We sell garden machines online under our own brand. Our customers have large, uneven lawns and don't want to bury a boundary wire, so we need a robotic lawn mower that steers by RTK satellite positioning. It mows planned stripes and changes cutting height from zone to zone without a visit from the owner. It slows before obstacles, also at dusk.

It travels by parcel with its battery fitted, so it must be possible to make it electrically dead for the journey. A cracked main body panel should be replaced at home with screwdrivers, not by a return. This is a middle-priced product.

The charging dock already exists. Its tongue enters the nose by 80 mm, with its top face 143.5 mm above the ground and two pads on top, 44 mm apart. It gives 21 V at 4 A.

The maker moulds plastics and assembles garden machines. Tools must pay for themselves at this volume. Assembly is by hand, with screwdrivers and bench presses.

| Need | Target or limit |
|---|---|
| Volume | 12,000 a year |
| Size, length × width × height | 850 × 600 × 360 mm at most |
| Mass | 14 kg at most |
| Lawn | 2,500 m² in two days of 10 h |
| Mowing per charge | 1.5 h |
| Ratings | 18 V, 45 W average, cutter 3,000 rpm |
| Cutting width | 180 mm at least |
| Cutting height | 25 to 80 mm |
| Slope | 40% |
| Weather | IP45, 0 to 45 °C |
| Stop, lift or tilt | blades still within 2 s |
| Touch from any side | noticed at 20 N or less |
| Safety standard | IEC 60335-2-107 |

**Design reasoning**

**What 40% asks of the wheels**

I start with the hill, because it sizes the drive. I plan for 12 kg, or 118 N. On 40% the slope pulls with 118 × 0.37 = 44 N, and grass adds about a tenth of the wheel load, 11 N. Two driven wheels of 120 mm radius then need 55 / 2 × 0.12 = 3.3 N m each.

Four driven wheels would grip best. A wheel with its motor weighs about 1.6 kg, though, so a second pair would bring the mower to about 15 kg, over the limit. I drive two rear wheels, put two casters under the nose, and keep the battery and the main board near the axle. I expect about two thirds of the weight there. That asks for a grip of 55 / 73 = 0.75 before the climb itself shifts weight rearward, so the route should climb steep parts nose first. The tyres get two staggered rows of 15 lugs.

For the motor I compare direct drive with a geared hub. A stator 70 mm across and 10 mm long would need some 42 kPa of shear in its air gap for 3.3 N m, too much without forced cooling. A 5:1 planetary stage brings that to about 8 kPa. The sun has 18 teeth, the planets 36 and the ring 90, with the carrier fixed and the ring turning the wheel. The drive is rated at 3.5 N m and 7 N m peak, at 45 rpm or 0.57 m/s. At the peak each planet's mesh carries 7 / 0.045 / 3 = 52 N, about 20 MPa at the root of an acetal tooth. Sun and ring are sintered steel.

A motor inside the tub would need a rotating seal in the tub's wall. With a hub motor the axle stands still, so a grommet closes the wall and the cable leaves through the axle's 6.5 mm bore. The axle is turned from 303 stainless bar, with 10 mm flats held between steel plates. If the whole mower lands on one wheel at three times its weight, 354 N acts 55 mm outside the clamp: 19,500 N mm / 129 mm³ = 151 MPa, where 303 yields at 190 or more. The axle lies on top of the tub's bosses, so this load pulls on the clamp screws. The outer ones see about 560 N each, so all go into threaded inserts and not straight into plastic. Hub and cover are die-cast A380, because bearing seats, ring seat and O-ring bore must be machined true.

**Cutting on 45 watts**

Driving on level grass takes 12 N × 0.57 m/s = 7 W at the tread, perhaps 13 W from the battery. Electronics take some 8 W, which leaves about 25 W for the cutter. A heavy rigid bar would waste that and hit stones hard. I use three thin blades of hardened 420 stainless, pivoted on a 168 mm disc, with a 200 mm tip circle. At 3,000 rpm about 20 N holds each blade out (2.5 g × 82 mm × 314²). A struck blade can swing back under the disc. The motor drives the disc directly and gives 0.25 N m, or 79 W, for thick patches.

For height I could raise the whole chassis, but then the charging contacts would leave the dock's fixed level. I raise only the cutter. Its motor stands in a moulded cup that slides on two 8 mm rods. A Tr8×1.5 screw between the rods lifts it, driven by a small gearmotor through 20:30 gears at 3 mm/s. The screw's helix is under 4°, so it holds without power. The cutter hangs 73 mm ahead of the rods: about 12 N of weight gives 12 × 73 / 31 = 28 N at each end of the guides, and some 11 N of drag. The drive is rated at 100 N. Travel runs from 20 to 90 mm and ends on moulded faces, with the motor's current limited to spare them. A rubber bellows closes the gap between cup and tub.

**A body that feels, a tub that stays dry**

A bumper switch in the nose would miss a touch from the side. I let the whole outer body float on four rubber posts, 20 mm thick with 41 mm of free rubber. Bending and shear together give about 1.4 N/mm a post, so 2 mm of movement takes about 11 N. A magnet in the shell shows a three-axis sensor which way it moved. A sideways push at a front corner also turns the body on its posts, though, and as this magnet sits behind their middle, it would need some 28 N there to move 2 mm. So a second magnet hangs close to the posts' middle, over a sensor that reads sideways, and moves as far with about 11 N. On 40% the shell leans nearly 2 mm by its own weight, so the trip point has to be counted from that lean.

The float is 8 mm, which leaves 6 mm for stopping after the trip. From 0.57 m/s that would need 325 N, and the wheels' peak torque gives 117 N at most. From 0.2 m/s it needs 40 N. So a forward camera with a light ring slows the mower before anything it sees.

Most of the electronics sit in one tub of PP-GF30 under an ASA lid. The tub also carries axles and casters, and how far it bends has to be worked out. The camera has its own sealed housing on top. A 4.5 mm sponge cord is squeezed to 3 mm between tub and lid. At about 0.1 N/mm² it pushes with 0.8 kN in all, or 57 N for each of 14 screws. A solid rubber cord would push much harder and bow the lid. The satellite antenna sits high under the lid, with only plastic above its patch. The keys work through the lid by magnets, so no shaft pierces it.

The shell and its panels are moulded ASA with 3 mm walls. Hood, rear cover, camera cowl and the nose and tail bands are separate pieces, screwed from inside. The two side inserts are bonded, so they are replaced with the shell.

**Power, stopping and wiring**

The dock's 21 V suits five lithium cells in series. Two strings of 2.5 Ah cells give 5 Ah and 90 Wh, which is 2 h at 45 W. Two phosphor bronze leaves hang 4 mm below the level of the tongue's top and press on its pads with about 3.5 N. A sealed switch under the tail cuts the battery for transport.

The stop button, or a tilt of 45°, clears a latch that shorts the windings of wheels and blade without software. When both casters drop for 0.3 s, the blade alone is shorted. Disc and blades have about 5 × 10⁻⁴ kg m², so stopping in the remaining 1.7 s takes some 0.1 N m on average. A tail lifted alone by the body leaves the casters down, but it adds some 80 N to the pull on the rear posts, which by my estimate raises the rear magnet by 2 mm. An analogue Hall sensor under that magnet and a comparator then short the blade, also without software.

Leads run in moulded forks. The blade motor's lead has a loop for the 70 mm stroke, and the lid's harness is long enough for the lid to stand 100 mm clear while it is plugged in.

**Building it by hand**

Bushes, rods and bellows go into the tub first, then the cutter's carriage with its lead screw, from above. The lift frame follows. The hub motors are built on their axles at the bench and clamped in. Casters, boards and contacts come next, then the lid, wired beforehand. Battery and hatch go in from below, then wheels and blades, and last the finished body, held by four large slotted screws. An owner takes out the same four screws to reach the panels, and changes blades from below with a screwdriver.

**Against the brief**

The model that follows still lacks the wheel brakes, the deeper, soft bumper and the stronger hub motors I ask for below, and all must be made before release.

- Size: met, about 770 × 535 × 323 mm.
- Mass: met as drawn, 12 kg, which leaves 2 kg for brakes, bumper and stronger hub motors.
- Lawn: met by calculation. With a tenth of overlap and a fifth lost in turns, a charge mows about 590 m². Five cycles of 3.4 h take 17 of the 20 hours.
- Mowing per charge: met by calculation at the rated draw, 2 h with a new pack and 90 / 45 × 0.9 = 1.8 h with one that has lost a tenth of its capacity. Cells of 2 Ah would cost less, but such a worn pack would then give 1.4 h and fall short.
- Ratings: 18 V and 3,000 rpm met; the 45 W average is to be tested in real grass.
- Cutting width and height: met, 200 mm, and 20 to 90 mm.
- Slope: torque not shown yet. A straight climb takes 3.3 of 3.5 N m, with the grass's drag a guess, and 0.8 kg of brakes and bumper would use up the rest, so the hub motors need a higher rating. Steering on the slope draws on the 7 N m peak. Grip on wet grass is to be tested.
- Stripes by RTK, and cutting height by zone: receiver, antenna and lift are in the model; their control is to be tested on a lawn.
- Slowing before obstacles, also at dusk: to be tested.
- IP45, and 0 to 45 °C: to be tested.
- Blades still in 2 s: to be tested, and with it the trip point of the sensor for the shell's rise.
- Touch: met by calculation. Four posts of 1.4 N/mm let one of the two magnets move 2 mm at about 11 N, from front, rear or either side.
- Dock: contact height and spacing met, and the tongue's 80 mm fit in the 93 mm before the tub. The leaves touch it only some 3 mm from its tip, though, so I have to ask where along it the pads lie.
- Safety standard: to be tested.
- Transport switch and replaceable main panels: met.
- Assembly: screwdrivers and bench presses do most of it; whether the maker can set inserts hot and weld the caster drums is still to be asked.
- Cost: not costed; parts, labour and the tools' share at 12,000 a year have to be added up.

There are three more weak spots, and all are still open. There is no holding brake, so after a stop on a steep bank the mower creeps, by my estimate at some 6 cm/s on 20°. Each hub motor needs a brake that grips without power and holds 3.9 N m at the wheel: at the limit of 14 kg, 51 / 2 × 0.12 = 3.1 N m straight downhill, and a quarter more at one wheel when the mower stands aslant, as its weight lies ahead of the axle. The brake adds weight and, to stay open, draws on the 45 W; the hub is full, so a place for it has to be worked out. The sealed blade motor can't shed its full-load heat for long, so the controller eases off by its thermistor; how long it can cut thick patches at 45 °C must be worked out, and the cup changed to shed more heat if that is too short. And the body's short float relies on the camera having slowed the mower first. Anyone the camera misses is hit at full speed, so the nose needs a deeper, soft bumper; its depth, and its fit in the dock, have to be worked out and tested.

design.py (build123d, millimetres) builds the pieces and their assembly, and ends with product, the parts list, where each made piece names the folder of its shop programs. Its other words: bodies: what moves as one, the first standing still; joins: how the copies of a body hold; joints: a tree, each at 0 in the pose drawn; stops: copies that meet at the end of a range; couples: gears, screws, belts and cables; rolls: how it runs on the floor; springs: their two ends; cables: drawn only; order: each copy with the way it comes from, and how far; show: about six seconds of the product at work; along: threaded on before the wire is fixed; yearly: how many are made in a year; spec: the ratings, loads, sizes and flows of such a product; drives: what moves each axis. Part 1 of 4:

FILE: design.py
"""Wire-free RTK robotic lawn mower. The nose points to -y, the drive axle lies at y = 0, the floor at z = 0."""
import math
from bisect import bisect
from functools import cache
from itertools import accumulate

from build123d import *


# ---------------------------------------------------------------- the skin
# Half sections from the middle of the nose round to the middle of the tail. Each runs through
# hem, belt, wall top, chamfer, valley, shoulder, sill, eave, flank, ridge, ridge foot and crown.
# The first entry gives the lines that turn tightly at this section, with the length of the blend.
SECTIONS = [
    ({}, [(0, -579, 30), (0, -590, 84), (0, -586, 112), (0, -585, 126), (0, -584, 140), (0, -581, 168), (0, -568, 183), (0, -486, 195), (0, -497, 283), (0, -456, 294), (0, -440, 297), (0, -424, 299)]),
    ({6: 8, 7: 14}, [(62, -579, 30), (62, -590, 84), (62, -586, 112), (62, -585, 126), (62, -584, 140), (62, -581, 168), (64, -567, 183), (74, -486, 195), (56, -497, 281), (34, -455, 294), (20, -438, 297), (0, -418, 300)]),
    ({6: 8, 7: 10}, [(90, -578, 30), (90, -589, 84), (89, -585, 112), (88, -584, 126), (87, -583, 140), (86, -580, 168), (81, -559, 189), (92, -506, 226), (77, -495, 279), (48, -452, 294), (28, -435, 297), (0, -412, 300)]),
    ({6: 7, 7: 7, 8: 9}, [(166, -572, 30), (170, -585, 84), (168, -581, 116), (163, -579, 128), (158, -577, 141), (154, -574, 168), (139, -550, 201), (117, -520, 240), (91, -489, 278), (60, -446, 295), (35, -430, 297), (0, -406, 301)]),
    ({}, [(220, -540, 30), (228, -554, 82), (228, -555, 120), (215, -553, 129), (202, -551, 138), (196, -549, 170), (176, -531, 204), (148, -501, 249), (112, -468, 277), (78, -432, 291), (46, -420, 297), (0, -398, 302)]),
    ({}, [(254, -492, 30), (253, -500, 76), (251, -505, 122), (236, -505, 131), (220, -504, 139), (215, -500, 172), (195, -482, 207), (165, -456, 258), (127, -430, 283), (88, -402, 296), (62, -396, 298), (0, -384, 303)]),
    ({2: 10, 3: 10, 4: 10, 5: 8, 6: 8}, [(258, -438, 30), (257, -438, 66), (255, -440, 127), (238, -434, 136), (220, -424, 143), (214, -418, 180), (193, -398, 220), (161, -378, 271), (126, -376, 292), (92, -372, 303), (72, -366, 299), (0, -364, 305)]),
    ({5: 8, 6: 8}, [(259, -422, 30), (258, -422, 66), (256, -425, 115), (239, -418, 125), (219, -411, 134), (208, -407, 179), (188, -386, 195), (156, -358, 274), (125, -356, 294), (91, -354, 307), (75, -352, 301), (0, -348, 306)]),
    ({2: 10, 3: 10, 4: 10}, [(261, -386, 30), (260, -386, 62), (259, -388, 83), (241, -380, 93), (220, -369, 103), (208, -358, 180), (186, -346, 195), (152, -326, 279), (122, -324, 296), (90, -322, 310), (77, -320, 304), (0, -318, 308)]),
    ({10: 4, 11: 4}, [(265, -300, 30), (264, -300, 64), (263, -300, 91), (244, -300, 103), (223, -296, 113), (211, -294, 186), (186, -286, 200), (147, -270, 285), (120, -264, 302), (89, -256, 315), (77, -250, 310), (0, -246, 312)]),
    ({2: 22, 3: 22, 4: 16, 10: 4, 11: 4}, [(268, -214, 30), (267, -214, 66), (266, -216, 102), (248, -230, 119), (226, -246, 123), (214, -238, 194), (184, -224, 211), (144, -228, 289), (118, -232, 304), (88, -234, 317), (76, -232, 314), (0, -234, 316)]),
    ({}, [(268, -188, 30), (267, -188, 66), (264, -195, 174), (246, -207, 186), (224, -207, 197), (208, -203, 211), (178, -186, 228), (141, -196, 292), (116, -198, 306), (87, -198, 319), (76, -198, 315), (0, -198, 318)]),
    ({}, [(268, -160, 30), (267, -160, 66), (262, -158, 246), (244, -177, 258), (219, -176, 262), (193, -171, 263), (164, -160, 264), (137, -160, 295), (114, -160, 309), (86, -158, 321), (76, -156, 317), (0, -154, 320)]),
    ({}, [(268, -110, 30), (267, -110, 66), (261, -100, 264), (240, -120, 280), (212, -126, 283), (183, -124, 284), (152, -122, 284), (131, -120, 298), (112, -118, 311), (86, -116, 322), (76, -116, 319), (0, -116, 321)]),
    ({}, [(266, -16, 30), (265, -16, 66), (257, -14, 274), (236, -26, 295), (208, -24, 296), (176, -24, 295), (143, -30, 296), (129, -34, 307), (109, -34, 315), (85, -34, 324), (75, -34, 320), (0, -40, 321)]),
    ({}, [(252, 70, 30), (251, 70, 66), (243, 64, 267), (224, 56, 293), (199, 52, 296), (170, 50, 297), (140, 48, 299), (130, 46, 314), (108, 40, 318), (84, 34, 323), (74, 32, 319), (0, 0, 321)]),
    ({}, [(231, 164, 30), (230, 163, 66), (224, 157, 210), (213, 126, 264), (193, 106, 285), (165, 97, 293), (135, 94, 298), (125, 88, 314), (103, 76, 318), (77, 64, 323), (66, 54, 319), (0, 14, 321)]),
    ({}, [(160, 181, 30), (159, 180, 66), (156, 173, 204), (150, 148, 256), (140, 128, 280), (124, 119, 290), (100, 114, 298), (88, 107, 312), (72, 96, 318), (52, 81, 323), (44, 70, 319), (0, 22, 321)]),
    ({}, [(0, 183, 30), (0, 182, 66), (0, 175, 204), (0, 152, 254), (0, 133, 278), (0, 125, 288), (0, 119, 297), (0, 112, 311), (0, 102, 318), (0, 88, 324), (0, 77, 319), (0, 30, 321)]),
]
BLENDS = (0, 14, 9, 16, 12, 12, 10, 40, 40, 10, 6, 0)  # length of the blend across each line
LOFTED = 110  # sections of the loft
SKIN = 3  # wall of shell and panels
LAP = 3.3  # depth of the deck on which the panels lie
BOND = 0.1  # adhesive under the side inserts
SEAM = 0.6  # gap between panels
FAR = 330  # beyond the shell's sides and top

# Outlines and places are those of the left half. Outlines are corners (a, b) or (a, b, radius). In plan they are (x, y), from the side (y, z), from the front (x, z).
HEM = [(-475, 45), (-146, 57)]
ARCH_FRONT = [(-127, 60, 12), (-114, 120, 200), (-84, 196, 40), (-32, 213)]
TAIL_SEAM = [(-9, 248, 6), (25, 254, 60), (260, 254)]
ARCH_REAR = [(20, 221, 120), (94, 213, 42), (103, 88, 8), (260, 96)]
NOSE_SEAM = [(-660, 166), (-545, 162, 14), (-532, 136, 20), (-517, 121, 6)]
FACET = [(-444, 46), (-400, 62), (-340, 67), (-280, 72), (-220, 76), (-162, 81), (-129, 139), (-92, 228), (-9, 248)]  # bevel along hem and arch, within the wall
FACET_EDGE = [(-436, 40), (-400, 46), (-332, 48), (-264, 51), (-196, 53), (-128, 56), (-112, 119), (-80, 193), (-29, 211)]
EAVE_FACET = [(-362, 276), (-344, 281), (-290, 288), (-235, 295), (-166, 303)]  # bevel of the hood over the side insert, within the wall
EAVE_EDGE = [(-352, 262), (-340, 270), (-288, 278), (-234, 285), (-162, 294)]
WING_EDGE = [(-620, 198), (-546, 202, 100), (-456, 213, 200), (-378, 216)]
EAVE = [(-364, 250, 60), (-346, 272, 24), (-174, 294), (-120, 302)]
SILL = [(-372, 220), (-300, 230, 200), (-221, 245, 16), (-174, 294)]
HOOD_REAR = [(0, -146), (86, -149, 150), (114, -154, 30), (147, -186), (240, -186)]
COWL = [(0, -571), (64, -570, 10), (78, -560, 6), (130, -557, 24), (145, -546), (100, -485, 60), (86, -455, 80), (82, -385, 200), (70, -292, 42), (0, -288)]
COVER = [(0, -113), (86, -113, 150), (112, -117, 30), (131, -124, 3), (128, 30, 300), (124, 90, 34), (60, 106, 120), (0, 107)]
COVER_OPENING = [(0, -78), (70, -76, 22), (68, 10, 200), (62, 66, 34), (0, 73)]
FENDER_PATCH = [(150, -121), (222, -119, 20), (219, -20, 200), (204, 66, 46), (143, 72), (143, -40)]
NAME_FIELD = [(106, -84, 6), (121, -81, 4), (121, 37, 6), (98, 50, 6), (91, 38, 4), (97, -54, 40)]
FIELD = 0.6  # depth of the sunk fields
BUMPER = [(0, 82), (120, 83, 300), (197, 87, 12), (228, 32)]
BUMPER_RIBS, BUMPER_STUDS, STUD_Z = (0, 78, 155), (35, 100, 170), 66
SLOT_MOUTH, SLOT_THROAT = (61, 98, 160), (50, 106, 157)  # charging slot: half width, bottom, top
CAMERA_OPENING = [(0, 203), (72, 203, 16), (87, 236, 60), (84, 273, 22), (0, 276)]
PAD_OPENING = (49, -458, -316)  # half width, front, rear
FRONT_FITTING, REAR_FITTING = (127, -443, 264), (159, -15, 291)  # seats of the four slotted screws
HOOD_SCREWS = [(160, -495, 220), (98, -384, 282), (104, -270, 292), (55, -180, 299)]
COWL_SCREWS = [(120, -542, 192), (30, -301, 291)]
COVER_SCREWS = [(100, -92, 300), (100, 30, 302)]
NOSE_SCREWS = [(88, -565, 158), (178, -541, 158), (231, -513, 99)]
TAIL_SCREWS = [(232, 38, 254), (198, 106, 254), (125, 132, 254)]
SHELL_MAGNETS = [(0, -100, 294), (0, -226, 276)]  # the front one lies near the posts' middle, where a push at any corner moves it
FLOAT, SLOT_END = 8, -572  # travel of the shell on its posts; the slot's inner end, which then meets the tub

# ---------------------------------------------------------------- fastenings
BOSS, PILOT, CLEAR = 8, 3.1, 4.3  # for 3.9 thread-forming screws
SMALL_BOSS, SMALL_PILOT, SMALL_CLEAR = 6.2, 2.3, 3.2  # for 2.9 thread-forming screws
SEAT_PRESS, MOULDED_PRESS, MOULDED_PLAY, GLUE = 0.01, 0.08, 0.1, 0.1  # of a seat in metal and in plastic; of a bearing that slides into plastic; round a bonded magnet
WALL = 2.5  # lid and small mouldings
COVE, TUB_COVE, ROOT = 1.25, 1.5, 0.8  # inside corners between walls have half the wall, and the outside one wall more; roots of ribs and bosses
SHUT_OFF = 5  # degrees by which a face leans where cavity and core meet on it
BOARD = 1.6
GASKET, SQUEEZED = 2, 1.6  # rubber flanges
FOAM, FOAM_SQUEEZED = 3, 2  # closed-cell gaskets

# ---------------------------------------------------------------- chassis
TUB_WALL, TUB_HALF, TUB_FRONT, TUB_REAR, TUB_CORNER = 3, 156, -497, 132, 44
FRONT_FLOOR, REAR_FLOOR, FLOOR_STEP = 118, 104, -126  # undersides, and where they meet
RIM, GROOVE, CORD, FLANGE, LID_FLANGE = 168, 5, 4.5, 7.2, 4  # top of the rim, its groove and sponge cord, its width; thickness of the lid there
LID_SCREWS = [(85, -509), (168, -395), (168, -285), (168, -175), (168, -68), (168, 68), (60, 144)]
LID_PEG, LID_PEG_D, LID_CLEAR = (168, -230), 5, 4.8  # two pegs find the lid; its screws' holes allow for the shrinkage of two plastics
DECK, SHOULDER, ROOF, PLINTH = 192, 225, 270, 288  # levels of the lid
POST_D, POST_LENGTH, POST_PLATE, POST_ARM, POST_PITCH = 20, 50, 2.5, 22, 22
BATTERY, BATTERY_Y, BATTERY_Z, PACK_PLUG = (140, 74, 44), 64, 92, (40, -22, 8)
WELL_RIM, WELL_HALF = 86, (94, 47)
HATCH_SCREWS = [(101, BATTERY_Y - 30), (101, BATTERY_Y + 30), (-101, BATTERY_Y - 30), (-101, BATTERY_Y + 30), (0, BATTERY_Y - 54), (0, BATTERY_Y + 54)]
STRAP_PITCH, STRAP = 164, 1.5
GROMMET_HOLE, CHARGE_LEAD = 16, (-62, 143)  # the charging lead goes in beside the way of the dock's tongue
TUB_FORKS = [(-86, y, 138, 6) for y in (-400, -300, -210)] + [(86, y, 138, 4) for y in (-300, -210)]  # place, height and diameter of the lead that each grips
LID_FORKS = [(x, y, 182, d) for x, d in ((112, 2.5), (-112, 2.5), (-102, 3)) for y in (-390, -290, -190)]
SHELF_FORK = (-22, -534, 158, 2.2)
CONTACT_X, CONTACT_Y, CONTACT_Z, CONTACT_PITCH = 22, -556, 153, 9
CONTACT, CONTACT_WIDTH, CONTACT_PAD, CONTACT_ARM, CONTACT_TIP, CONTACT_SLOPE, CONTACT_BEND = 0.4, 14, 19, 30, 5, 25, 2
TERMINAL, TERMINAL_LENGTH = 0.8, 14
VENT_AT, VENT_D = (125, -170), 12
SWITCH_AT, SWITCH_D, SWITCH_HIGH, SWITCH_TABS = (128, 66), 20, 24, 7  # the main switch is reached from under the tail

# ---------------------------------------------------------------- drive wheels; z of these pieces is the distance from the middle
WHEEL_R, TREAD_R, RIM_R, TYRE_IN, TYRE_OUT = 120, 114, 107, 184, 216
LUGS, LUG_PHASE, SPOKES, SPOKE_PHASE, CAP_R = 15, -3, 4, -15, 47
TRIM_RING, TRIM_RIM = 55, 3  # what stands round the sunk fields of the red star
WEB_IN, WEB_OUT, WEB_R, DISH = 224.5, 227, 50, 11  # the wheel's face falls by DISH from WEB_R to the rim
AXLE_D, AXLE_END, AXLE_FLATS, FLATS_END, AXLE_BORE, STATOR_BORE = 12, 112, 10, 146, 6.5, 13
CLAMP, CLAMP_HOLES = 4, (16, 19)
MODULE, SUN, PLANET, RING = 1, 18, 36, 90  # 5:1 planetary stage with a fixed carrier
ORBIT = MODULE * (SUN + PLANET) / 2
GEAR_IN, GEAR_OUT, RING_D, PIN_D, CARRIER = 205, 212, 98, 6, 4
HUB_FACE, HUB_MOUTH, HUB_END, HUB_EARS, HUB_BOLTS = 178, 101, 220, 57, 30
INNER_BEARING, ROTOR_BEARING, OUTER_BEARING, END_PLAY, LEAD_IN = 173, 192.5, 217, 0.2, 0.5

# ---------------------------------------------------------------- cutter; z of the moving pieces counts from the blade's underside
SPINDLE_Y, CUT, CUT_LOW, CUT_HIGH = -245, 60, 20, 90
BLADE, BLADE_WIDTH, BLADE_HEEL, BLADE_TIP, BLADE_R, BLADE_HOLE, BLADE_BEVEL = 0.6, 18, 9.4, 25.6, 74, 5.8, 20  # 200 tip circle
DISC_Z, DISC_R, DISC_BOLTS, SHIELD_R, SHIELD_HEM = 1.2, 84, 15, 108, 6
CUP_Z, CUP_TOP, CUP_R, MOTOR_BOLTS = 24, 146, 36, 19
TOWER_R, TOWER_TOP, TOWER_BOLTS, TOWER_RING = 52, 146, 62, 2.5
LIFT_Y, ROD_X, ROD_FOOT, ROD_LENGTH, GUIDE = -172, 36, 124, 120, 32
FRAME_FOOT, FRAME_DECK, FRAME_SCREWS = 132, 246, [(64, -182), (64, -144)]
PINION, LIFT_GEAR, LEAD, LIFT_GEARS_Z, LIFT_GEARS_WIDTH, LIFT_END_PLAY = 20, 30, 1.5, 253, 7, 0.4
LIFT_MOTOR_Y = LIFT_Y + MODULE * (PINION + LIFT_GEAR) / 2

# ---------------------------------------------------------------- casters
CASTER_X, CASTER_Y, TRAIL, CASTER_R, CASTER_WIDTH = 174, -466, 22, 42, 36
FORK_GAP, FORK_LEG, FORK_TOP, STEM_D, STEM_TOP, DROP = 39, 4, 102, 8, 178.7, 8
OUTRIGGER = (104, 165)
CASTER_GATE = 11  # radius of the gate's place on the drum's web

# ---------------------------------------------------------------- camera and controls
HOUSING_HALF, HOUSING_FRONT, HOUSING_REAR, HOUSING_TOP, PAD_Y, PAD_TOP = 68, -478, -358, 276, -394, 294
HOUSING_SCREWS = [(75, -460), (75, -376)]
RING_Z, RING_FACE, LIGHT_RING, RING_BAND, LENS_X = 243, -503, (127, 44, 17), 4.5, 31
MASK = [(0, 199), (99, 199, 6), (99, 252, 10), (72, 269, 10), (0, 269)]  # behind the cowl's opening
LOUVRE_X, LOUVRES, LOUVRE_HIGH = (69, 96), range(207, 252, 6), 3.5
CONSOLE, CONSOLE_TOP, CONSOLE_SCREWS = (43, -62, 46), 304, [(49, -45), (49, 30)]
STOP_Y, STOP_SIZE, STOP_TOP, START_Y, START_SIZE, START_TOP, PRESS = 23, (63, 28), 321, -21, (60, 24), 317, 5
KEY_ROCK = 8  # degrees by which the ends of the keys' guides open downward
FINGER_NOTCH = (40, 6, 4.5)  # in the start key: width, length, depth
SPRING_D, SPRING_WIRE, SPRING_FITTED, SPRING_FREE = 13, 0.8, 22, 33
REAR_LIGHT_Y = 60

# ---------------------------------------------------------------- boards: size, holes, place
MAIN_SIZE, MAIN_HOLES, MAIN_AT = (170, 120), [(x, y) for x in (-79, 79) for y in (-54, 0, 54)], (0, -55, 122)
SOCKETS = {"battery": (40, 52), "keypad": (-40, 53), "left wheel": (68, 22), "right wheel": (-68, 22), "blade": (68, -24), "vision": (24, -53), "lift motor": (2, -53), "home": (-17, -53), "charge": (-58, -51)}
KEY_SOCKETS, LIGHT_PLUG = {"main": (0, -20), "left lift": (22, -48), "right lift": (-22, -48), "light": (-14, -60), "touch": (14, -60)}, -25
KEY_SIZE, KEY_HOLES, KEY_AT = (72, 178), [(x, y) for x in (-30, 30) for y in (-70, 66)], (0, -22, 275)
LIGHT_SIZE, LIGHT_HOLES, LIGHT_BACK = (122, 40), [(-54, 0), (4, 0), (54, 0)], -484.6
HALL_SIZE, HALL_HOLES, HALL_AT, HOME_AT = (34, 18), [(-12, 0), (4, 0)], (133, -460, 177.5), (-28, -172, 257)
HALL_SENSOR, HALL_PLUG = 14, (-4, 5.4)  # the sensor lies on the board's length, and senses along it
TOUCH_AT = (HALL_SENSOR, SHELL_MAGNETS[1][1], 255.5)  # this Hall board lies across the mower, with its sensor under the front shell magnet
VISION_HOLES, VISION_AT = [(x, y) for x in (-46, 46) for y in (-31, 31)], (0, -400, 131)
SINK, SINK_BASE, SINK_PITCH = (60, 66, 34), 4, 48
ANTENNA_AT, ANTENNA_BOLTS = (0, -286, 246), 42

SIDE, FRONT = Plane.YZ, Plane(origin=(0, 0, 0), x_dir=(1, 0, 0), z_dir=(0, -1, 0))


# ================================================================ features
def tan(degrees):
    return math.tan(math.radians(degrees))


def polar(radius, degrees):
    return radius * math.cos(math.radians(degrees)), radius * math.sin(math.radians(degrees))


def circle_of(radius, count, first=0):
    return [polar(radius, first + 360 * k / count) for k in range(count)]


def pairs(spots):
    """Each place on the left side, and its twin on the right."""
    return [(side * x, *rest) for x, *rest in spots for side in (1, -1)]


def whole(half):
    """A symmetric outline from its left half."""
    return [*half, *((-x, *rest) for x, *rest in reversed(half) if x)]


def oblong(x0, x1, y0, y1, radius=0):
    return [(x0, y0, radius), (x1, y0, radius), (x1, y1, radius), (x0, y1, radius)]


def centred(length, width, radius=0, at=(0, 0)):
    return oblong(at[0] - length / 2, at[0] + length / 2, at[1] - width / 2, at[1] + width / 2, radius)


def outline(corners, z=0, grow=0):
    """A closed wire through rounded corners, moved outward by grow."""
    spots = [Vector(c[0], c[1], z) for c in corners]
    turn = math.copysign(1, sum(a.cross(b).Z for a, b in zip(spots, spots[1:] + spots[:1])))
    bends = []
    for k, spot in enumerate(spots):
        before, after = spot - spots[k - 1], spots[(k + 1) % len(spots)] - spot
        a, b = before.normalized(), after.normalized()
        angle = math.atan2(a.cross(b).Z, a.dot(b))
        if abs(angle) < 1e-6:
            continue
        out, half = (a + b).normalized().cross(Vector(0, 0, turn)), abs(angle) / 2
        spot += out * (grow / math.cos(half))
        radius = min(corners[k][2], 0.49 * min(before.length, after.length) / math.tan(half)) if len(corners[k]) > 2 else 0
        if radius:
            radius = max(radius + math.copysign(1, angle * turn) * grow, 0.3)
            reach = radius * math.tan(half)
            bends.append([spot - a * reach, spot + (b - a).normalized() * radius * (1 / math.cos(half) - 1), spot + b * reach])
        else:
            bends.append([spot])
    edges = []
    for bend, following in zip(bends, bends[1:] + bends[:1]):
        edges += [Edge.make_three_point_arc(*bend)] if len(bend) > 1 else []
        edges.append(Edge.make_line(bend[-1], following[0]))
    return Wire(edges)


def prism(corners, z0, z1, draft=0, grow=0, on=Plane.XY):
    """An extrusion that has its outline at z0 and narrows toward z1."""
    base = outline(corners, z0, grow)
    solid = Solid.make_loft([base, outline(corners, z1, grow - abs(z1 - z0) * tan(draft))], True) if draft else Solid.extrude(Face(base), (0, 0, z1 - z0))
    return solid.moved(on.location)


def across(profile, grow=0):
    """A side profile, extruded right through the mower."""
    return prism(profile, -2 * FAR, 2 * FAR, grow=grow, on=SIDE)


def turned(profile, at=(0, 0), on=Plane.XY):
    """A revolve of (radius, z) corners about z."""
    return Solid.revolve(Face(outline(profile)).moved(Plane.XZ.location), 360, Axis.Z).moved(on.location * Pos(*at))


def peg(x, y, z0, z1, d, draft=0, on=Plane.XY):
    """A round boss, pin or hole of diameter d at z0 that narrows toward z1."""
    return turned([(0, z0), (d / 2, z0), (d / 2 - abs(z1 - z0) * tan(draft), z1), (0, z1)], (x, y), on)


def boss(x, y, face, root, d=BOSS):
    """A screw boss, from its face to its root."""
    return peg(x, y, face, root, d, -0.6)


def pilot(x, y, face, end, d=PILOT):
    return peg(x, y, face, end, d, 0.6)


def rib(a, b, root, tip, thickness=1.8):
    """A straight rib from a to b that thins from its root to its tip."""
    side = Vector(b[1] - a[1], a[0] - b[0]).normalized() * (thickness / 2)
    return prism([(p[0] + k * side.X, p[1] + k * side.Y) for p, k in ((a, 1), (b, 1), (b, -1), (a, -1))], root, tip, 0.6)


def footed(root, tip, foot, top, radius=ROOT):
    """Half the section of a boss or rib, from its width at the root to that at the tip. Its root is rounded into the floor."""
    way = math.copysign(1, tip - root)
    floor, toe = root - way * 0.03 * radius, foot + 2.1 * radius
    return [(0, tip), (top, tip), (foot, floor, radius), (toe, floor), (toe, root - way * 0.5), (0, root - way * 0.5)]


def rooted_boss(x, y, face, root, d=BOSS, radius=ROOT):
    """A boss on a flat floor at root."""
    return turned(footed(root, face, d / 2 + abs(face - root) * tan(0.6), d / 2, radius), (x, y))


def rooted_rib(a, b, root, tip, thickness, radius=ROOT):
    """A rib on a flat floor at root."""
    run, way = Vector(b) - Vector(a), math.copysign(1, tip - root)
    section = whole(footed(root, tip, thickness / 2, thickness / 2 - abs(tip - root) * tan(0.6), radius))
    return prism(section, 0, run.length, on=Plane(a, Vector(0, 0, 1).cross(run), run)) & rib(a, b, root - way, tip + way, thickness + 6 * radius)


def sharp_edges(body, inside=True):
    """The edges along which two faces meet in an inside corner, or in an outside one."""
    sides = {}
    for face in body.faces():
        for edge in face.edges():
            sides.setdefault(edge, []).append((face.normal_at(edge @ 0.5), edge % 0.5))
    turns = {edge: both[0][0].cross(both[1][0]).dot(both[0][1]) for edge, both in sides.items() if len(both) == 2}
    return ShapeList(edge for edge, turn in turns.items() if (-turn if inside else turn) > 0.3)


def between(edges, z0, z1=None):
    """Those of the edges that lie at one height, or between two."""
    return edges.filter_by_position(Axis.Z, z0 - 0.01, (z0 if z1 is None else z1) + 0.01)


def crowned(body, radius, end=-1):
    """The body with the edges of its top rounded, or with end=0 those of its bottom."""
    return body.fillet(radius, body.faces().sort_by(Axis.Z)[end].edges())


def coved(body, radius):
    """The body with all its inside corners rounded."""
    return body.fillet(radius, sharp_edges(body))


def ring_of(solid, count, first=0):
    return [solid.rotate(Axis.Z, first + 360 * k / count) for k in range(count)]


def twins(solid):
    return [solid, solid.mirror(Plane.YZ)]


def cut(*tools):
    add(list(tools), mode=Mode.SUBTRACT)


def trim(tool):
    add(tool, mode=Mode.INTERSECT)


def teeth(count, z0, z1, play=0.1, tip=1.0, root=1.25, first=0):
    """A spur gear's body with 20 degree involute flanks; a tooth points along x. A negative play gives the room inside a ring gear."""
    pitch = MODULE * count / 2
    base, top, foot = pitch * math.cos(math.radians(20)), pitch + tip * MODULE, pitch - root * MODULE
    involute = lambda r: math.degrees(math.tan(math.acos(base / r)) - math.acos(base / r))
    half = lambda r: 90 / count - math.degrees(play / 2 / pitch) + involute(pitch) - involute(r)
    start = max(base, foot)
    radii, edges = (start, (2 * start + top) / 3, top), []
    for k in range(count):
        middle = first + 360 * k / count
        up, down = ([polar(r, middle + side * half(r)) for r in radii[::-side]] for side in (-1, 1))
        gap = [polar(foot, middle + half(start)), polar(foot, middle + 360 / count - half(start))]
        floor = [down[-1], *gap, polar(start, middle + 360 / count - half(start))] if start > foot else gap
        edges += [Edge.make_three_point_arc(*up), Edge.make_line(up[-1], down[0]), Edge.make_three_point_arc(*down), *map(Edge.make_line, floor, floor[1:])]
    return Solid.extrude(Face(Wire(edges)).moved(Pos(0, 0, z0)), (0, 0, z1 - z0))


# ================================================================ the skin
def blended(points, blends):
    """Control points of a curve that follows the corners, each rounded over its blend."""
    out = [points[0]]
    for a, p, b, blend in zip(points, points[1:], points[2:], blends[1:]):
        back, on = ((q - p) * min(blend / (q - p).length, 0.5) for q in (a, b))
        out += [p + back * (f / 8) + on * (g / 8) for f, g in ((6, 0), (3, 1), (1, 3), (0, 6))]
    return out + [points[-1]]


def spline(points):
    return Edge.make_bspline(points, [0] * 3 + list(range(len(points) - 2)) + [len(points) - 3] * 3, 3)


@cache
def skin_net():
    """Control points of the loft's sections, at even steps, each with the direction into the wall."""
    lines = [blended([Vector(row[k]) for _, row in SECTIONS], [tight.get(k, 999) for tight, _ in SECTIONS]) for k in range(len(BLENDS))]
    rails = [spline(line).geom_adaptor() for line in zip(*(blended(row, BLENDS) for row in zip(*lines)))]
    row_at = lambda t: [Vector(rail.Value(t * rail.LastParameter())) for rail in rails]
    fine = [row_at(k / 300) for k in range(301)]
    run = [0, *accumulate(sum((p - q).length for p, q in zip(a, b)) for a, b in zip(fine, fine[1:]))]
    steps = [(min(bisect(run, s := run[-1] * k / (LOFTED - 1)), 300) - 1, s) for k in range(LOFTED)]
    rows = [row_at((i + (s - run[i]) / (run[i + 1] - run[i])) / 300) for i, s in steps]
    net, last = [], len(rails) - 1
    for i, row in enumerate(rows):
        before, after = rows[max(i - 1, 0)], rows[min(i + 1, LOFTED - 1)]
        net.append([])
        for j, p in enumerate(row):
            along = after[j] - before[j] if 0 < i < LOFTED - 1 else Vector(-1 if i else 1, 0, 0)
            up = sum(((b - a).normalized() for a, b in zip(row[max(j - 1, 0):j + 1], row[max(j, 1):j + 2])), Vector())
            inward = Vector(0, 0.06, -1) if j == last else up.cross(along)
            net[-1].append((p, Vector(inward.X, inward.Y, inward.Z if j else 0).normalized()))
    return net


@cache
def skin(depth=0):
    """The left half of the outer body, or of the smaller one that lies depth inside it."""
    face = Shell.make_loft([Wire([spline([p + inward * depth for p, inward in row])]) for row in skin_net()]).face()
    hem, *profile = face.edges().sort_by(Axis.Z)
    keel = Edge.make_line(hem @ 0, hem @ 1)
    return Solid(Shell([face, Face(Wire([hem, keel])), Face(Wire([*profile, keel]))]))


def pierced(start, way, depth=0):
    """Where a line from outside first meets the skin."""
    return min((p for p, _ in skin(depth).find_intersection_points(Axis(start, way))), key=lambda p: (p - Vector(start)).length)


def on_nose(x, z, depth=0):
    return pierced((abs(x) + 0.5, -700, z), (0, 1, 0), depth).Y


def sunk(body, regions, depth):
    """The body with those regions sunk to that depth under the skin."""
    return body.cut(*Compound(regions).cut(skin(depth)).solids())


def rims(room):
    """The edges along which flanges and bosses break through the skin of a room."""
    outside = max(room.faces(), key=lambda face: face.area * (face.geom_type != GeomType.PLANE)).edges()
    return sharp_edges(room, inside=False).filter_by(lambda edge: edge in outside and edge.center().X > 1 and edge.center().Z > 90)


def boss_roots(room):
    return rims(room).filter_by(lambda edge: edge.length > math.pi * PILOT * 1.5)


def panel(outer, room, keep, below):
    """The left half of a moulded panel: the outer body within keep, less what lies below its parting, less its room."""
    with BuildPart() as half:
        add(outer)
        trim(keep)
        cut(below)
        cut(room)
    return half.part


def both_sides(half):
    """A left half and its mirror image, joined."""
    faces = [face for face in half.faces() if max(abs(v.X) for v in (face.center(), *face.vertices())) > 0.001]
    with BuildPart() as part:
        add(Solid(Shell([side for face in faces for side in twins(face)])))
    return part.part


# ================================================================ floating shell
HOOD_PLAN, HOOD_GAP = whole([*HOOD_REAR, (240, -640), (0, -640)]), whole([(0, -650), (222, -650), *COWL[4:]])  # the cowl lies in the gap between the wings
BUMPER_PLAN = whole([*BUMPER[:-1], (220, 45.6), (0, 44.6)])
INSERT_PLAN = [(-376, 220.5, 4), *SILL[1:], (-346, 272, 24), (-364, 250, 60)]


def hood_plan(grow):
    return prism(HOOD_PLAN, 150, FAR, grow=grow)


def panel_seats(grow):
    """Where hood, side inserts, cowl and rear cover lie in the shell."""
    hood = hood_plan(grow) & across([*WING_EDGE, *SILL, EAVE[-1], (EAVE[-1][0], 339), (-620, 339)], grow)
    return [hood.fuse(prism(whole(COWL), 160, FAR + 1, grow=grow)), prism(whole(COVER), 270, FAR, grow=grow)]


def fitting_pocket(grow, z0, z1, draft):
    """The pocket of a front fitting, open toward the corner of the nose."""
    x, y, _ = FRONT_FITTING
    return prism([(-16, 16, 15), (-17, -36), (17, -36), (16, 16, 15)], z0, z1, draft, grow).moved(Pos(x, y) * Rot(0, 0, 42))


def fitting_dish(wall):
    x, y, z = REAR_FITTING
    return turned([(0, z - wall), (13 + wall / 3, z - wall), (24 + wall * 0.7, z + 3.6 - wall * 0.8), (27 + wall, z + 22), (0, z + 22)], (x, y))


def fitting_collar(x, y, z):
    """The ring in which a fitting's head is sunk."""
    return turned([(8.3, z - 1), (8.3, z), (8.6, z + 2.2), (11.2, z + 2.2), (12.2, z), (12.2, z - 1)], (x, y))


def well(x, y, floor, d):
    """The well in the shell that takes a panel's boss."""
    return Solid.make_loft([Wire.make_circle(d / 2 + rise * tan(2), Plane.XY.offset(floor + rise)) for rise in (0, 17, 34)]).moved(Pos(x, y))


def screw_bosses(spots):
    return [boss(x, y, z, z + 42).cut(pilot(x, y, z, z + 32)) for x, y, z in spots]


def bevel(crease, edge):
    """What a bevel takes off the left side, from its crease to a panel's edge."""
    on_side = lambda y, z, deep: (pierced((FAR, y, z), (-1, 0, 0)).X - deep, y, z)
    return Solid.make_loft([Wire.make_polygon([on_side(*a, -0.3), on_side(*b, 1.7), (FAR, *b), (FAR, *a)]) for a, b in zip(crease, edge)], True)


def arch_bevel():
    """The bevel that runs along the hem and up the front of the left wheel arch."""
    return bevel(FACET, FACET_EDGE)


def side_window():
    """The window behind the left side insert. Its upper edge lies under the hood, and leans"""
    lean = [(123 - (z - 280) * tan(SHUT_OFF), z) for z in (200, 370)]
    window = prism([(-376, 224, 4), (-300, 233), (-223, 248, 12), (-150, 326), (-150, 360), (-386, 360)], 100, FAR + 10, on=SIDE)
    return window & prism([*lean, (FAR + 20, 370), (FAR + 20, 200)], 100, 400, on=FRONT)


@cache
def shell_form():
    wells = HOOD_SCREWS + COWL_SCREWS + COVER_SCREWS
    bands = screw_bosses(NOSE_SCREWS + TAIL_SCREWS)
    with BuildPart() as outer:
        add(sunk(skin(), panel_seats(SEAM / 2), LAP))
        cut(prism(FENDER_PATCH, 270, FAR).cut(skin(FIELD)))  # polished field on the fender
        cut(fitting_dish(0), *(well(x, y, z, 10.6).fuse(peg(x, y, z - WALL, z, CLEAR, -3)) for x, y, z in wells))
        cut(peg(*REAR_FITTING[:2], REAR_FITTING[2] - SKIN, REAR_FITTING[2], 6.4, -3))
        add(fitting_collar(*REAR_FITTING))
    with BuildPart() as room:
        add(sunk(skin(SKIN), panel_seats(SEAM / 2 + SKIN), LAP + SKIN))
        cut(*(well(x, y, z - WALL, 15.4) for x, y, z in wells))
        fillet(room.edges(Select.NEW).filter_by_position(Axis.X, 40, FAR), COVE)  # the innermost wells break into the camera's opening
        cut(fitting_dish(SKIN), *bands)
        cut(*(boss(x, y, z, FAR, 12).cut(peg(x, y, z, z + 5, 8 + GLUE), peg(x, y, z, FAR, 7, 1)) for x, y, z in SHELL_MAGNETS))
    with BuildPart() as keep:
        add(prism(oblong(-FAR, FAR, -640, 240), 0, FAR + 10))
        cut(prism(whole([(0, -549), (96, -547, 10), (98, -486, 20), (68, -456, 20), (66, -314, 8), (0, -314)]), 170, FAR + 20, -3),  # camera
            prism(centred(112, 40, 10, (0, -258)), 290, FAR + 20, -3),  # lightening hole under the hood
            prism(whole([(0, -86), (80, -86, 20), (82, 70, 30), (96, 110, 30), (98, 250), (0, 250)]), 240, FAR + 20, -3),  # controls and rear light
            fitting_pocket(7, 240, FAR + 20, -3),
            side_window())
    with BuildPart() as below:
        add(across([*NOSE_SEAM, *HEM, *ARCH_FRONT, *TAIL_SEAM, (260, -40), (-660, -40)]))
        cut(*(boss(x, y, z, z + 42).cut(pilot(x, y, z, z + 42)) for x, y, z in NOSE_SCREWS))
    return outer.part, room.part, keep.part, below.part


def make_shell():
    with BuildPart() as shell:
        add(panel(*shell_form()))
        cut(arch_bevel())
    return both_sides(shell.part)


def bumper_seat(grow):
    return prism(whole([*BUMPER, (228, 20), (0, 20)]), 515, 620, grow=grow, on=FRONT)


def slot_funnel(grow, deep):
    """The lead-in of the charging slot, from ahead of the nose to deep behind its throat."""
    rings = [(593, *SLOT_MOUTH), (575, *SLOT_THROAT), (574 - deep, SLOT_THROAT[0] - 0.5, SLOT_THROAT[1] + 0.5, SLOT_THROAT[2] - 0.5)]
    return Solid.make_loft([outline([(1 - half, low, 8), (half - 1, low, 8), (half + 2, high, 8), (-half - 2, high, 8)], y, grow) for y, half, low, high in rings], True).moved(FRONT.location)


def slotted_tab(x, y, z):
    """It slides under a boss of the shell, and has its full thickness at the screw."""
    tab = prism(oblong(x - 9, x + 18, z - 3, z), -y - 5.5, 600, -0.55, -5.5 * tan(0.55), FRONT)
    return tab.cut(prism([(x - CLEAR / 2, y - 2.2, 2), (x + CLEAR / 2, y - 2.2, 2), (x + CLEAR / 2 + 0.3, y + 12), (x - CLEAR / 2 - 0.3, y + 12)], z - 4, z + 1))


@cache
def nose_band_form():
    band = across([*NOSE_SEAM, (HEM[0][0] + 0.3, HEM[0][1] - 0.6), (-660, 43)], -SEAM)
    with BuildPart() as room:
        add(sunk(skin(SKIN), [bumper_seat(SKIN)], LAP + SKIN))
        cut(slot_funnel(WALL, 574 + SLOT_END))
        fillet(rims(room.part), COVE)
        cut(*(slotted_tab(*spot) for spot in NOSE_SCREWS))
        fillet(rims(room.part), ROOT)
    with BuildPart() as keep:
        add(prism(oblong(-FAR, FAR, -700, -400), 0, FAR))
        cut(slot_funnel(0, 6), *(peg(x, STUD_Z, 555, 620, 6.2, -0.6, FRONT) for x in BUMPER_STUDS))
    flare = prism([(200, 20), (207, 56), (233, 30), (233, 20)], 515, 545, -SHUT_OFF, on=FRONT)  # the end of the bumper's seat leans where it meets the hem
    return sunk(skin(), [bumper_seat(0).fuse(flare)], LAP), room.part, keep.part, prism(oblong(-FAR, FAR, -650, 240), -40, FAR + 10).cut(band)


def make_nose_band():
    return both_sides(panel(*nose_band_form()))


@cache
def bumper_form():
    with BuildPart() as outer:
        add(skin())
        ends = [[Vector(x, on_nose(x, z) + 0.9, z) for z in (51, 77)] for x in BUMPER_RIBS]
        add([Solid.make_cylinder(2, (high - low).length, Plane(low, (1, 0, 0), high - low), 360 if low.X else 180).rotate(Axis(low, high - low), -90) for low, high in ends])
    with BuildPart() as room:
        add(skin(LAP))
        backs = [-on_nose(x + 3, STUD_Z - 3, LAP + SKIN) - 0.2 for x in BUMPER_STUDS]  # barbed studs, pushed through the nose band
        cut(*(turned([(0, 600), (3.4, 600), (3.4, back), (4, back), (2.2, back - 4), (0, back - 4)], (x, STUD_Z), FRONT) for x, back in zip(BUMPER_STUDS, backs)))
    keep = prism(BUMPER_PLAN, 505, 620, 0.6, -0.2, FRONT)
    return outer.part, room.part, keep, prism(oblong(-FAR, FAR, -520, 240), -40, FAR + 10)


def make_bumper_strip():
    return both_sides(panel(*bumper_form()))


@cache
def tail_band_form():
    top = TAIL_SEAM[-1][1]
    with BuildPart() as room:
        add(skin(SKIN))
        cut(*(prism(oblong(-11, 11, -8, 45, 5), z + 2, z - 3.6, 2).moved(Pos(x, y) * Rot(0, 0, way)) for (x, y, z), way in zip(TAIL_SCREWS, (-80, -40, 0))))  # tabs
    with BuildPart() as keep:
        add(across([(-50, 186), *TAIL_SEAM, (260, 0), (-50, 0)], -SEAM))
        add([peg(x, y, top, top - 2, 11, -3) for x, y, _ in TAIL_SCREWS])
        cut(*(peg(x, y, top - 6, top + 1, CLEAR, -3) for x, y, _ in TAIL_SCREWS))
    return skin(), room.part, keep.part, across([(-660, 207), (-55, 207), ARCH_FRONT[-1], *ARCH_REAR, (260, -40), (-660, -40)])


def make_tail_band():
    return both_sides(panel(*tail_band_form()))


@cache
def hood_form():
    x, y, z = FRONT_FITTING
    with BuildPart() as outer:
        add(skin())
        cut(fitting_pocket(0, z, FAR, -12), bevel(EAVE_FACET, EAVE_EDGE))
        add(fitting_collar(x, y, z))
    with BuildPart() as room:
        add(skin(SKIN))
        cut(fitting_pocket(2.4, z - SKIN, FAR, -12), *screw_bosses(HOOD_SCREWS))
    with BuildPart() as keep:
        add(hood_plan(-SEAM / 2))
        cut(prism(HOOD_GAP, 140, FAR + 1, grow=SEAM / 2), peg(x, y, z - 5, z + 1, 6.4, -3))
    return outer.part, room.part, keep.part, across([(-660, 196), *WING_EDGE[1:], *EAVE, (240, 302), (240, -40), (-660, -40)], SEAM / 2)


def make_hood():
    return both_sides(panel(*hood_form()))


def pad_funnel(grow, deep):
    """The funnel through which the antenna pad shows."""
    half, front, rear = PAD_OPENING
    slope = Plane((0, 0, 319), (1, 0, 0), (0, -tan(4.5), 1))
    rims = [outline(oblong(-half - 2, half + 2, front - 2, rear + 5, 24), 17, grow), outline(oblong(7 - half, half - 7, front + 3, rear - 17, 16), 0, grow)]
    return Solid.make_loft(rims + [outline(oblong(7 - half, half - 7, front + 3, rear - 17, 16), -deep, -1)] * bool(deep), True).moved(slope.location)


def camera_opening():
    return prism(whole(CAMERA_OPENING), 474, 700, -0.6, -0.3, FRONT)


@cache
def cowl_form():
    with BuildPart() as room:
        add(skin(SKIN))
        cut(pad_funnel(WALL, 0))
        fillet(rims(room.part), SKIN / 2)
        cut(*screw_bosses(COWL_SCREWS))
        fillet(boss_roots(room.part), ROOT)
    return skin(), room.part, prism(whole(COWL), 150, FAR + 10, grow=-SEAM / 2).cut(pad_funnel(0, 4)), prism(oblong(-FAR, FAR, -700, 240), -40, 165)


def make_camera_cowl():
    with BuildPart() as cowl:
        add(panel(*cowl_form()))
        cut(camera_opening())
    return both_sides(cowl.part)


@cache
def rear_cover_form():
    with BuildPart() as outer:
        add(skin())
        cut(prism(NAME_FIELD, 290, FAR).cut(skin(FIELD)))  # field of the name plate
    with BuildPart() as room:
        add(skin(SKIN))
        cut(prism(whole(COVER_OPENING), 309, FAR, -16, WALL - 3.5))
        fillet(rims(room.part), SKIN / 2)
        cut(*screw_bosses(COVER_SCREWS))
        fillet(boss_roots(room.part), ROOT)
    keep = prism(whole(COVER), 260, FAR + 10, grow=-SEAM / 2).cut(prism(whole(COVER_OPENING), 306, FAR + 11, -16, -4.4))
    return outer.part, room.part, keep, prism(oblong(-FAR, FAR, -700, 240), -40, 285)


def make_rear_cover():
    return both_sides(panel(*rear_cover_form()))


def insert_dish(wall):
    """The recess of the left side insert, which reaches up to the hood's eave; its floor leans with the flank."""
    flank = Plane((164, -290, 250), (-0.11, 1, 0), (0.894, 0.098, 0.437))
    corners = [(-69, -19, 7), (58, 2, 10), (90, 40, 5.5), (-50, 23, 12)]
    dish = Solid.make_loft([outline(corners, rise - 11 - wall, wall * 0.62 - 4 + rise * tan(24)) for rise in (0, 13, 26)])
    return crowned(dish, COVE + wall, 0).moved(flank.location)


@cache
def side_insert_form():
    keep = prism(INSERT_PLAN, 124, 200, 0.6, -SEAM / 2, SIDE)
    under_eave = bevel([(y + 3, z - 5) for y, z in EAVE_EDGE], [(y - 2, z + 2) for y, z in EAVE_EDGE])
    room = skin(LAP - BOND).cut(insert_dish(WALL))
    return skin().cut(insert_dish(0)).cut(under_eave), room.fillet(COVE, rims(room)), keep, prism(oblong(-FAR, 115, -700, 240), -40, FAR + 10)


@cache
def make_left_insert():
    return panel(*side_insert_form())


def make_right_insert():
    with BuildPart() as insert:
        add(make_left_insert())
        mirror(about=Plane.YZ, mode=Mode.REPLACE)
    return insert.part


# ================================================================ chassis
TUB = oblong(-TUB_HALF, TUB_HALF, TUB_FRONT, TUB_REAR, TUB_CORNER)
WELL = centred(2 * WELL_HALF[0], 2 * WELL_HALF[1], 8, (0, BATTERY_Y))
CLAMP_X = (AXLE_END + FLATS_END) / 2
CLAMP_SCREWS = [(CLAMP_X + i * CLAMP_HOLES[0] / 2, j * CLAMP_HOLES[1] / 2) for i in (-1, 1) for j in (-1, 1)]
CLAMP_SEAT = WHEEL_R - AXLE_FLATS / 2 - CLAMP
ROD_SEAT = (8 - MOULDED_PRESS) / 2  # for the guide rods
LOWER_SEAT, UPPER_SEAT = (16 + MOULDED_PLAY) / 2, (16 - MOULDED_PRESS) / 2  # for bearings 625: the lower comes pressed on the lead screw and slides into the tub, the upper comes pressed in the lift frame and slides onto the screw
TUB_SIDE = [(-600, FRONT_FLOOR), (FLOOR_STEP - 3, FRONT_FLOOR, 2), (FLOOR_STEP, REAR_FLOOR, 6), (200, REAR_FLOOR), (200, 200), (-600, 200)]
TOWER_SCREWS = [(x, SPINDLE_Y + y) for x, y in circle_of(TOWER_BOLTS, 8, 22.5)]
CONTACT_SCREWS = [(CONTACT_X, CONTACT_Y + k * CONTACT_PITCH) for k in (0, 1)]
POST_SEATS = [(x, y, z - SKIN - POST_LENGTH - POST_PLATE) for x, y, z in (FRONT_FITTING, REAR_FITTING)]
POST_SCREWS = [(x - POST_ARM, y + k * POST_PITCH / 2, z) for x, y, z in POST_SEATS for k in (-1, 1)]


def placed(holes, at):
    return [(at[0] + x, at[1] + y) for x, y in holes]


def rim_ears(z0, z1, draft):
    """The webs that carry the lid's screws and pegs outside the seal."""
    return [prism(centred(13, 18, 5, (x, y + math.copysign(3, -y))) if x < TUB_HALF else centred(18, 13, 5, (x - 3, y)), z0, z1, draft) for x, y in [*LID_SCREWS, LID_PEG]]


def cable_fork(x, y, z, d, root, turn=0):
    """A slotted rib across a lead that runs along y; the lead is pushed in, and is a little wider than the slot."""
    way = math.copysign(1, z - root)
    tip, half = z + way * (d / 2 + 2), d / 2 + 3
    slot = prism(centred(d - 0.1, 4), z - way * d / 2, tip, -0.6)
    return rooted_rib((-half, 0), (half, 0), root, tip, 2).cut(slot).moved(Pos(x, y) * Rot(0, 0, turn))


def tub_body(wall):
    """The tub's outside, or the room in it."""
    body = prism(TUB, RIM + 1 if wall else RIM - 5, REAR_FLOOR - 1, 1.5, wall and 0.15 - wall) & across(TUB_SIDE, -wall)
    return body.fillet(TUB_WALL + TUB_COVE - wall, between(sharp_edges(body, inside=False), REAR_FLOOR, FRONT_FLOOR + wall))

def make_tub():
    plate, front, rear, buffer = RIM - 6, FRONT_FLOOR + TUB_WALL, REAR_FLOOR + TUB_WALL, SLOT_END + FLOAT
    pocket, shelf = centred(BATTERY[0] + 0.6, BATTERY[1] + 0.6, 4, (0, BATTERY_Y)), oblong(-40, 40, buffer, TUB_FRONT + 6, 4)
    pack_top, outside = BATTERY_Z + BATTERY[2], TUB_WALL + TUB_COVE
    with BuildPart() as tub:
        add(tub_body(0))
        add(prism(TUB, plate, RIM, 2, FLANGE))  # rim
        add([side for web in rim_ears(plate, plate + 3, 2) for side in twins(web)])
        add(prism(oblong(-40, 40, buffer, TUB_FRONT - 3, 4), plate, plate + 3, 2))  # shelf of the charging contacts; its skirt stops the shell
        add([peg(x, y, plate + 1, plate - 10, BOSS + 0.2, 0.6) for x, y in pairs(LID_SCREWS)])
        add([rib((s * x, y), (s * min(x, TUB_HALF - 2), min(max(y, TUB_FRONT + 2), TUB_REAR - 2)), plate + 1, plate - 9, 2.4) for x, y in LID_SCREWS for s in (1, -1)])  # gussets
        add(twins(prism([(130, -499), (CASTER_X + 12, CASTER_Y - 14, 13), (CASTER_X + 12, CASTER_Y + 8, 13), (160, -424), (140, -440)], plate, OUTRIGGER[1], 2)))
        add([rib((s * CASTER_X, CASTER_Y), (s * x, y), plate + 1, FRONT_FLOOR + 7, 2.6) for s in (1, -1) for x, y in ((138, -478), (148, -440))])
        add([peg(x, y, plate + 1, OUTRIGGER[0], 19.2, 0.9) for x, y in pairs([(CASTER_X, CASTER_Y)])])
        corners = sharp_edges(tub.part)
        fillet(between(corners, plate) + between(corners, FRONT_FLOOR, plate - 1).filter_by(lambda edge: edge.length > 4), COVE)
        fillet(between(sharp_edges(tub.part), plate + 3), COVE)
        add(prism(shelf, plate, plate - 6, 0.6).cut(crowned(prism(shelf, plate, plate - 6, -0.6, -2.4), COVE)))
        cut(tub_body(TUB_WALL))
        cut(crowned(prism(TUB, RIM - 3, RIM + 1, -3, GROOVE).cut(prism(TUB, RIM - 3, RIM + 1, 3)), ROOT, 0))  # groove of the seal

        add(crowned(prism(pocket, REAR_FLOOR, pack_top + TUB_WALL, 1.5, TUB_WALL + 0.8), outside))  # battery well
        add(prism(WELL, REAR_FLOOR, WELL_RIM, 1, 0.3).cut(prism(WELL, REAR_FLOOR, WELL_RIM, -1, -2.9)))
        cut(crowned(prism(pocket, pack_top, REAR_FLOOR - 1, -1.5), TUB_COVE))
        add(turned([(TOWER_R, FRONT_FLOOR), (TOWER_R + 3.6, FRONT_FLOOR), (TOWER_R + 3, TOWER_TOP), (TOWER_R, TOWER_TOP)], (0, SPINDLE_Y)))  # cutter tower
        cut(peg(0, SPINDLE_Y, TOWER_TOP + 1, FRONT_FLOOR - 1, 2 * TOWER_R + 0.2, -1))
        corners, edges = sharp_edges(tub.part), sharp_edges(tub.part, inside=False)
        fillet(between(corners, rear) + between(corners, front), TUB_COVE)
        fillet(between(corners, REAR_FLOOR), 1)
        fillet((between(edges, REAR_FLOOR) + between(edges, FRONT_FLOOR)).filter_by_position(Axis.X, -TUB_HALF, TUB_HALF), outside)  # the outriggers' feet stay flat, as seats for the bushes

        add([rooted_boss(x, y, WELL_RIM - FOAM_SQUEEZED, REAR_FLOOR, 9.4) for x, y in HATCH_SCREWS] + [rooted_boss(s * STRAP_PITCH / 2, BATTERY_Y, BATTERY_Z, REAR_FLOOR) for s in (1, -1)])
        tall = [(x, y, TOWER_TOP + SQUEEZED) for x, y in TOWER_SCREWS] + [(x, y, FRAME_FOOT) for x, y in pairs(FRAME_SCREWS)]
        small = [(x, y, MAIN_AT[2], rear) for x, y in placed(MAIN_HOLES, MAIN_AT)] + [(x, y, VISION_AT[2], front) for x, y in placed(VISION_HOLES, VISION_AT)]
        small += [(x, y, CONTACT_Z, plate) for x, y in pairs(CONTACT_SCREWS)]
        add([rooted_boss(x, y, z, front) for x, y, z in tall] + [rooted_boss(x, y, z, root, SMALL_BOSS) for x, y, z, root in small])
        add([rooted_boss(x, LIFT_Y, CUP_TOP + CUT_LOW - GUIDE, front, 13) for x in (ROD_X, -ROD_X)] + [rooted_boss(0, LIFT_Y, 130, front, 21)])
        clamp_sides = [(CLAMP_SEAT, rear, TUB_HALF - 3), (CLAMP_SEAT - 13, REAR_FLOOR, TUB_HALF - 7)]
        add([rooted_boss(x, y, face, root, 10) for x, y in pairs(CLAMP_SCREWS) for face, root, _ in clamp_sides])
        add([rooted_boss(x, y, RIM, plate + 3, BOSS - 0.2) for x, y in pairs(LID_SCREWS)])
        add([turned([(0, plate + 1), (3.6, plate + 1), (3.5, RIM - 0.5), (LID_PEG_D / 2, RIM - 0.5), (LID_PEG_D / 2 - 0.05, RIM + LID_FLANGE), (1, RIM + 9), (0, RIM + 9)], at) for at in pairs([LID_PEG])])
        add([cable_fork(*fork, front) for fork in TUB_FORKS] + [cable_fork(*SHELF_FORK, plate, 90)])
        add([rooted_rib((-153.5, y), (153.5, y), front, front + 8, 2.2) for y in (-450, -342)] + [rooted_rib((s * 96, -450), (s * 96, -133), front, front + 7, 2.2) for s in (1, -1)])
        add([rooted_rib((s * 99, y), (s * 153, y), rear, rear + 12, 2.2) for s in (1, -1) for y in (-27, 27)])
        add([rooted_rib((s * 84, k * CLAMP_HOLES[1] / 2), (s * end, k * CLAMP_HOLES[1] / 2), root, tip, 2.6) for s in (1, -1) for k in (1, -1) for tip, root, end in clamp_sides])  # from the axle clamps to the wall

        cut(*(pilot(x, y, z, front) for x, y, z in tall), *(pilot(x, y, z, root + (root == plate), SMALL_PILOT) for x, y, z, root in small))
        cut(*(pilot(x, y, RIM, plate - 7.5) for x, y in pairs(LID_SCREWS)), *(pilot(s * STRAP_PITCH / 2, BATTERY_Y, BATTERY_Z, REAR_FLOOR) for s in (1, -1)))
        cut(*(peg(x, y, CLAMP_SEAT, CLAMP_SEAT - 10.5, 6) for x, y in pairs(CLAMP_SCREWS)))  # seats of the threaded inserts
        cut(*(turned([(0, 80), (2.5, 80), (2.5, WELL_RIM + 7), (2.2, WELL_RIM + 7), (2.1, REAR_FLOOR), (0, REAR_FLOOR)], at) for at in HATCH_SCREWS))
        cut(*(turned([(0, front), (2, front), (2.1, ROD_FOOT), (ROD_SEAT, ROD_FOOT), (ROD_SEAT, 133.4), (4.6, 134), (0, 134)], (x, LIFT_Y)) for x in (ROD_X, -ROD_X)))
        cut(turned([(0, front), (6.4, front), (6.5, 125), (LOWER_SEAT, 125), (LOWER_SEAT, 129.3), (LOWER_SEAT + 0.7, 130), (0, 130)], (0, LIFT_Y)))
        low, high = OUTRIGGER
        cut(*(turned([(0, low), (6.5, low), (6.05, low + 0.5), (5.95, low + 10), (5.6, low + 10), (5.2, high - 10), (5.95, high - 10), (6.05, high - 0.5), (6.5, high), (0, high)], at) for at in pairs([(CASTER_X, CASTER_Y)])))
        cut(peg(*VENT_AT, FRONT_FLOOR, front, VENT_D), peg(PACK_PLUG[0], BATTERY_Y + PACK_PLUG[1], pack_top, pack_top + TUB_WALL, 18), *tub_wall_holes())
        cut(peg(*SWITCH_AT, REAR_FLOOR, rear, SWITCH_D + 0.2))
    return tub.part


def tub_wall_holes():
    """The holes of the grommets, for both axles and the charging lead."""
    return [*twins(peg(0, WHEEL_R, TUB_HALF - 5, TUB_HALF + 70, GROMMET_HOLE, on=SIDE)), peg(*CHARGE_LEAD, -TUB_FRONT - 5, -TUB_FRONT + 120, GROMMET_HOLE, on=FRONT)]


def lid_body(wall):
    """Tray, rear shoulders, dome and plinth of the lid, or the room under them."""
    steps = [(TUB, DECK, 3), (oblong(-149, 149, -112, 125, 40), SHOULDER, 3), (oblong(-92, 92, -350, 108, 30), ROOF, 3), (oblong(-64, 64, -128, 82, 16), PLINTH, 3)]
    feet = [RIM, DECK - 4, DECK - 4, ROOF - 4]
    tray, *rest = (crowned(prism(corners, foot, top - wall, draft, -wall), WALL + COVE - wall) for (corners, top, draft), foot in zip(steps, feet))
    return coved(tray.fuse(*rest), COVE + wall)


def make_lid():
    antenna = placed(circle_of(ANTENNA_BOLTS, 3, -90), ANTENNA_AT)
    hanging = [(x, y, KEY_AT[2] + BOARD, PLINTH - WALL) for x, y in placed(KEY_HOLES, KEY_AT)] + [(x, y, ANTENNA_AT[2] + BOARD, ROOF - WALL) for x, y in antenna]
    hanging += [(x, y, HALL_AT[2] + BOARD, DECK - WALL) for x, y in pairs(placed(HALL_HOLES, HALL_AT))]
    hanging += [(TOUCH_AT[0] - x, TOUCH_AT[1], TOUCH_AT[2] + BOARD, ROOF - WALL) for x, _ in HALL_HOLES]
    hanging += [(0, y, LIFT_GEARS_Z + LIFT_GEARS_WIDTH + 1, ROOF - WALL) for y in (LIFT_Y, LIFT_MOTOR_Y)]  # these keep the lift's gears on their shafts
    standing = [(x, y, z, DECK if z < SHOULDER else SHOULDER) for x, y, z in pairs(POST_SCREWS)]
    blind = [(x, y, DECK + FOAM_SQUEEZED, DECK - 11.5) for x, y in pairs(HOUSING_SCREWS)] + [(x, y, PLINTH, PLINTH - 13.5) for x, y in pairs(CONSOLE_SCREWS)]
    with BuildPart() as lid:
        add(lid_body(0))
        add(prism(TUB, RIM, RIM + LID_FLANGE, 2, FLANGE))
        fillet(sharp_edges(lid.part), COVE)
        add([side for web in rim_ears(RIM, RIM + LID_FLANGE, 2) for side in twins(web)])
        cut(lid_body(WALL))
        add([rooted_boss(x, y, z, root, SMALL_BOSS) for x, y, z, root in hanging] + [rooted_boss(x, y, z, root) for x, y, z, root in standing])
        add([rooted_boss(x, y, end, (DECK if top < PLINTH else PLINTH) - WALL, 7.3) for x, y, top, end in blind] + [boss(x, y, top, DECK, 7.4) for x, y, top, _ in blind if top < PLINTH])
        cut(*(pilot(x, y, z, root, SMALL_PILOT) for x, y, z, root in hanging), *(pilot(x, y, z, root - 0.8) for x, y, z, root in standing))
        cut(*(pilot(x, y, top, end + 2) for x, y, top, end in blind), *(peg(x, y, RIM, RIM + LID_FLANGE, LID_CLEAR, -1) for x, y in pairs(LID_SCREWS)))
        hole, slot = pairs([LID_PEG])
        cut(peg(*hole, RIM, RIM + LID_FLANGE, LID_PEG_D + 0.2, -1), prism(centred(LID_PEG_D + 1.8, LID_PEG_D + 0.2, 2.5, slot), RIM, RIM + LID_FLANGE, -1))
        add([cable_fork(*fork, DECK - WALL) for fork in LID_FORKS])
        cut(prism(centred(64, 40, 8, (0, -420)), DECK - WALL, DECK, -3), prism(centred(56, 6, 2, (0, REAR_LIGHT_Y)), PLINTH - WALL, PLINTH, -3))  # camera leads, rear light
    return lid.part


def make_rim_seal():
    with BuildPart() as seal:
        with BuildLine() as path:
            add(outline(TUB, 0, GROOVE / 2))
        with BuildSketch(Plane(path.wire() @ 0, z_dir=path.wire() % 0)):
            Circle(CORD / 2)
        sweep(path=path.wire())
    return seal.part
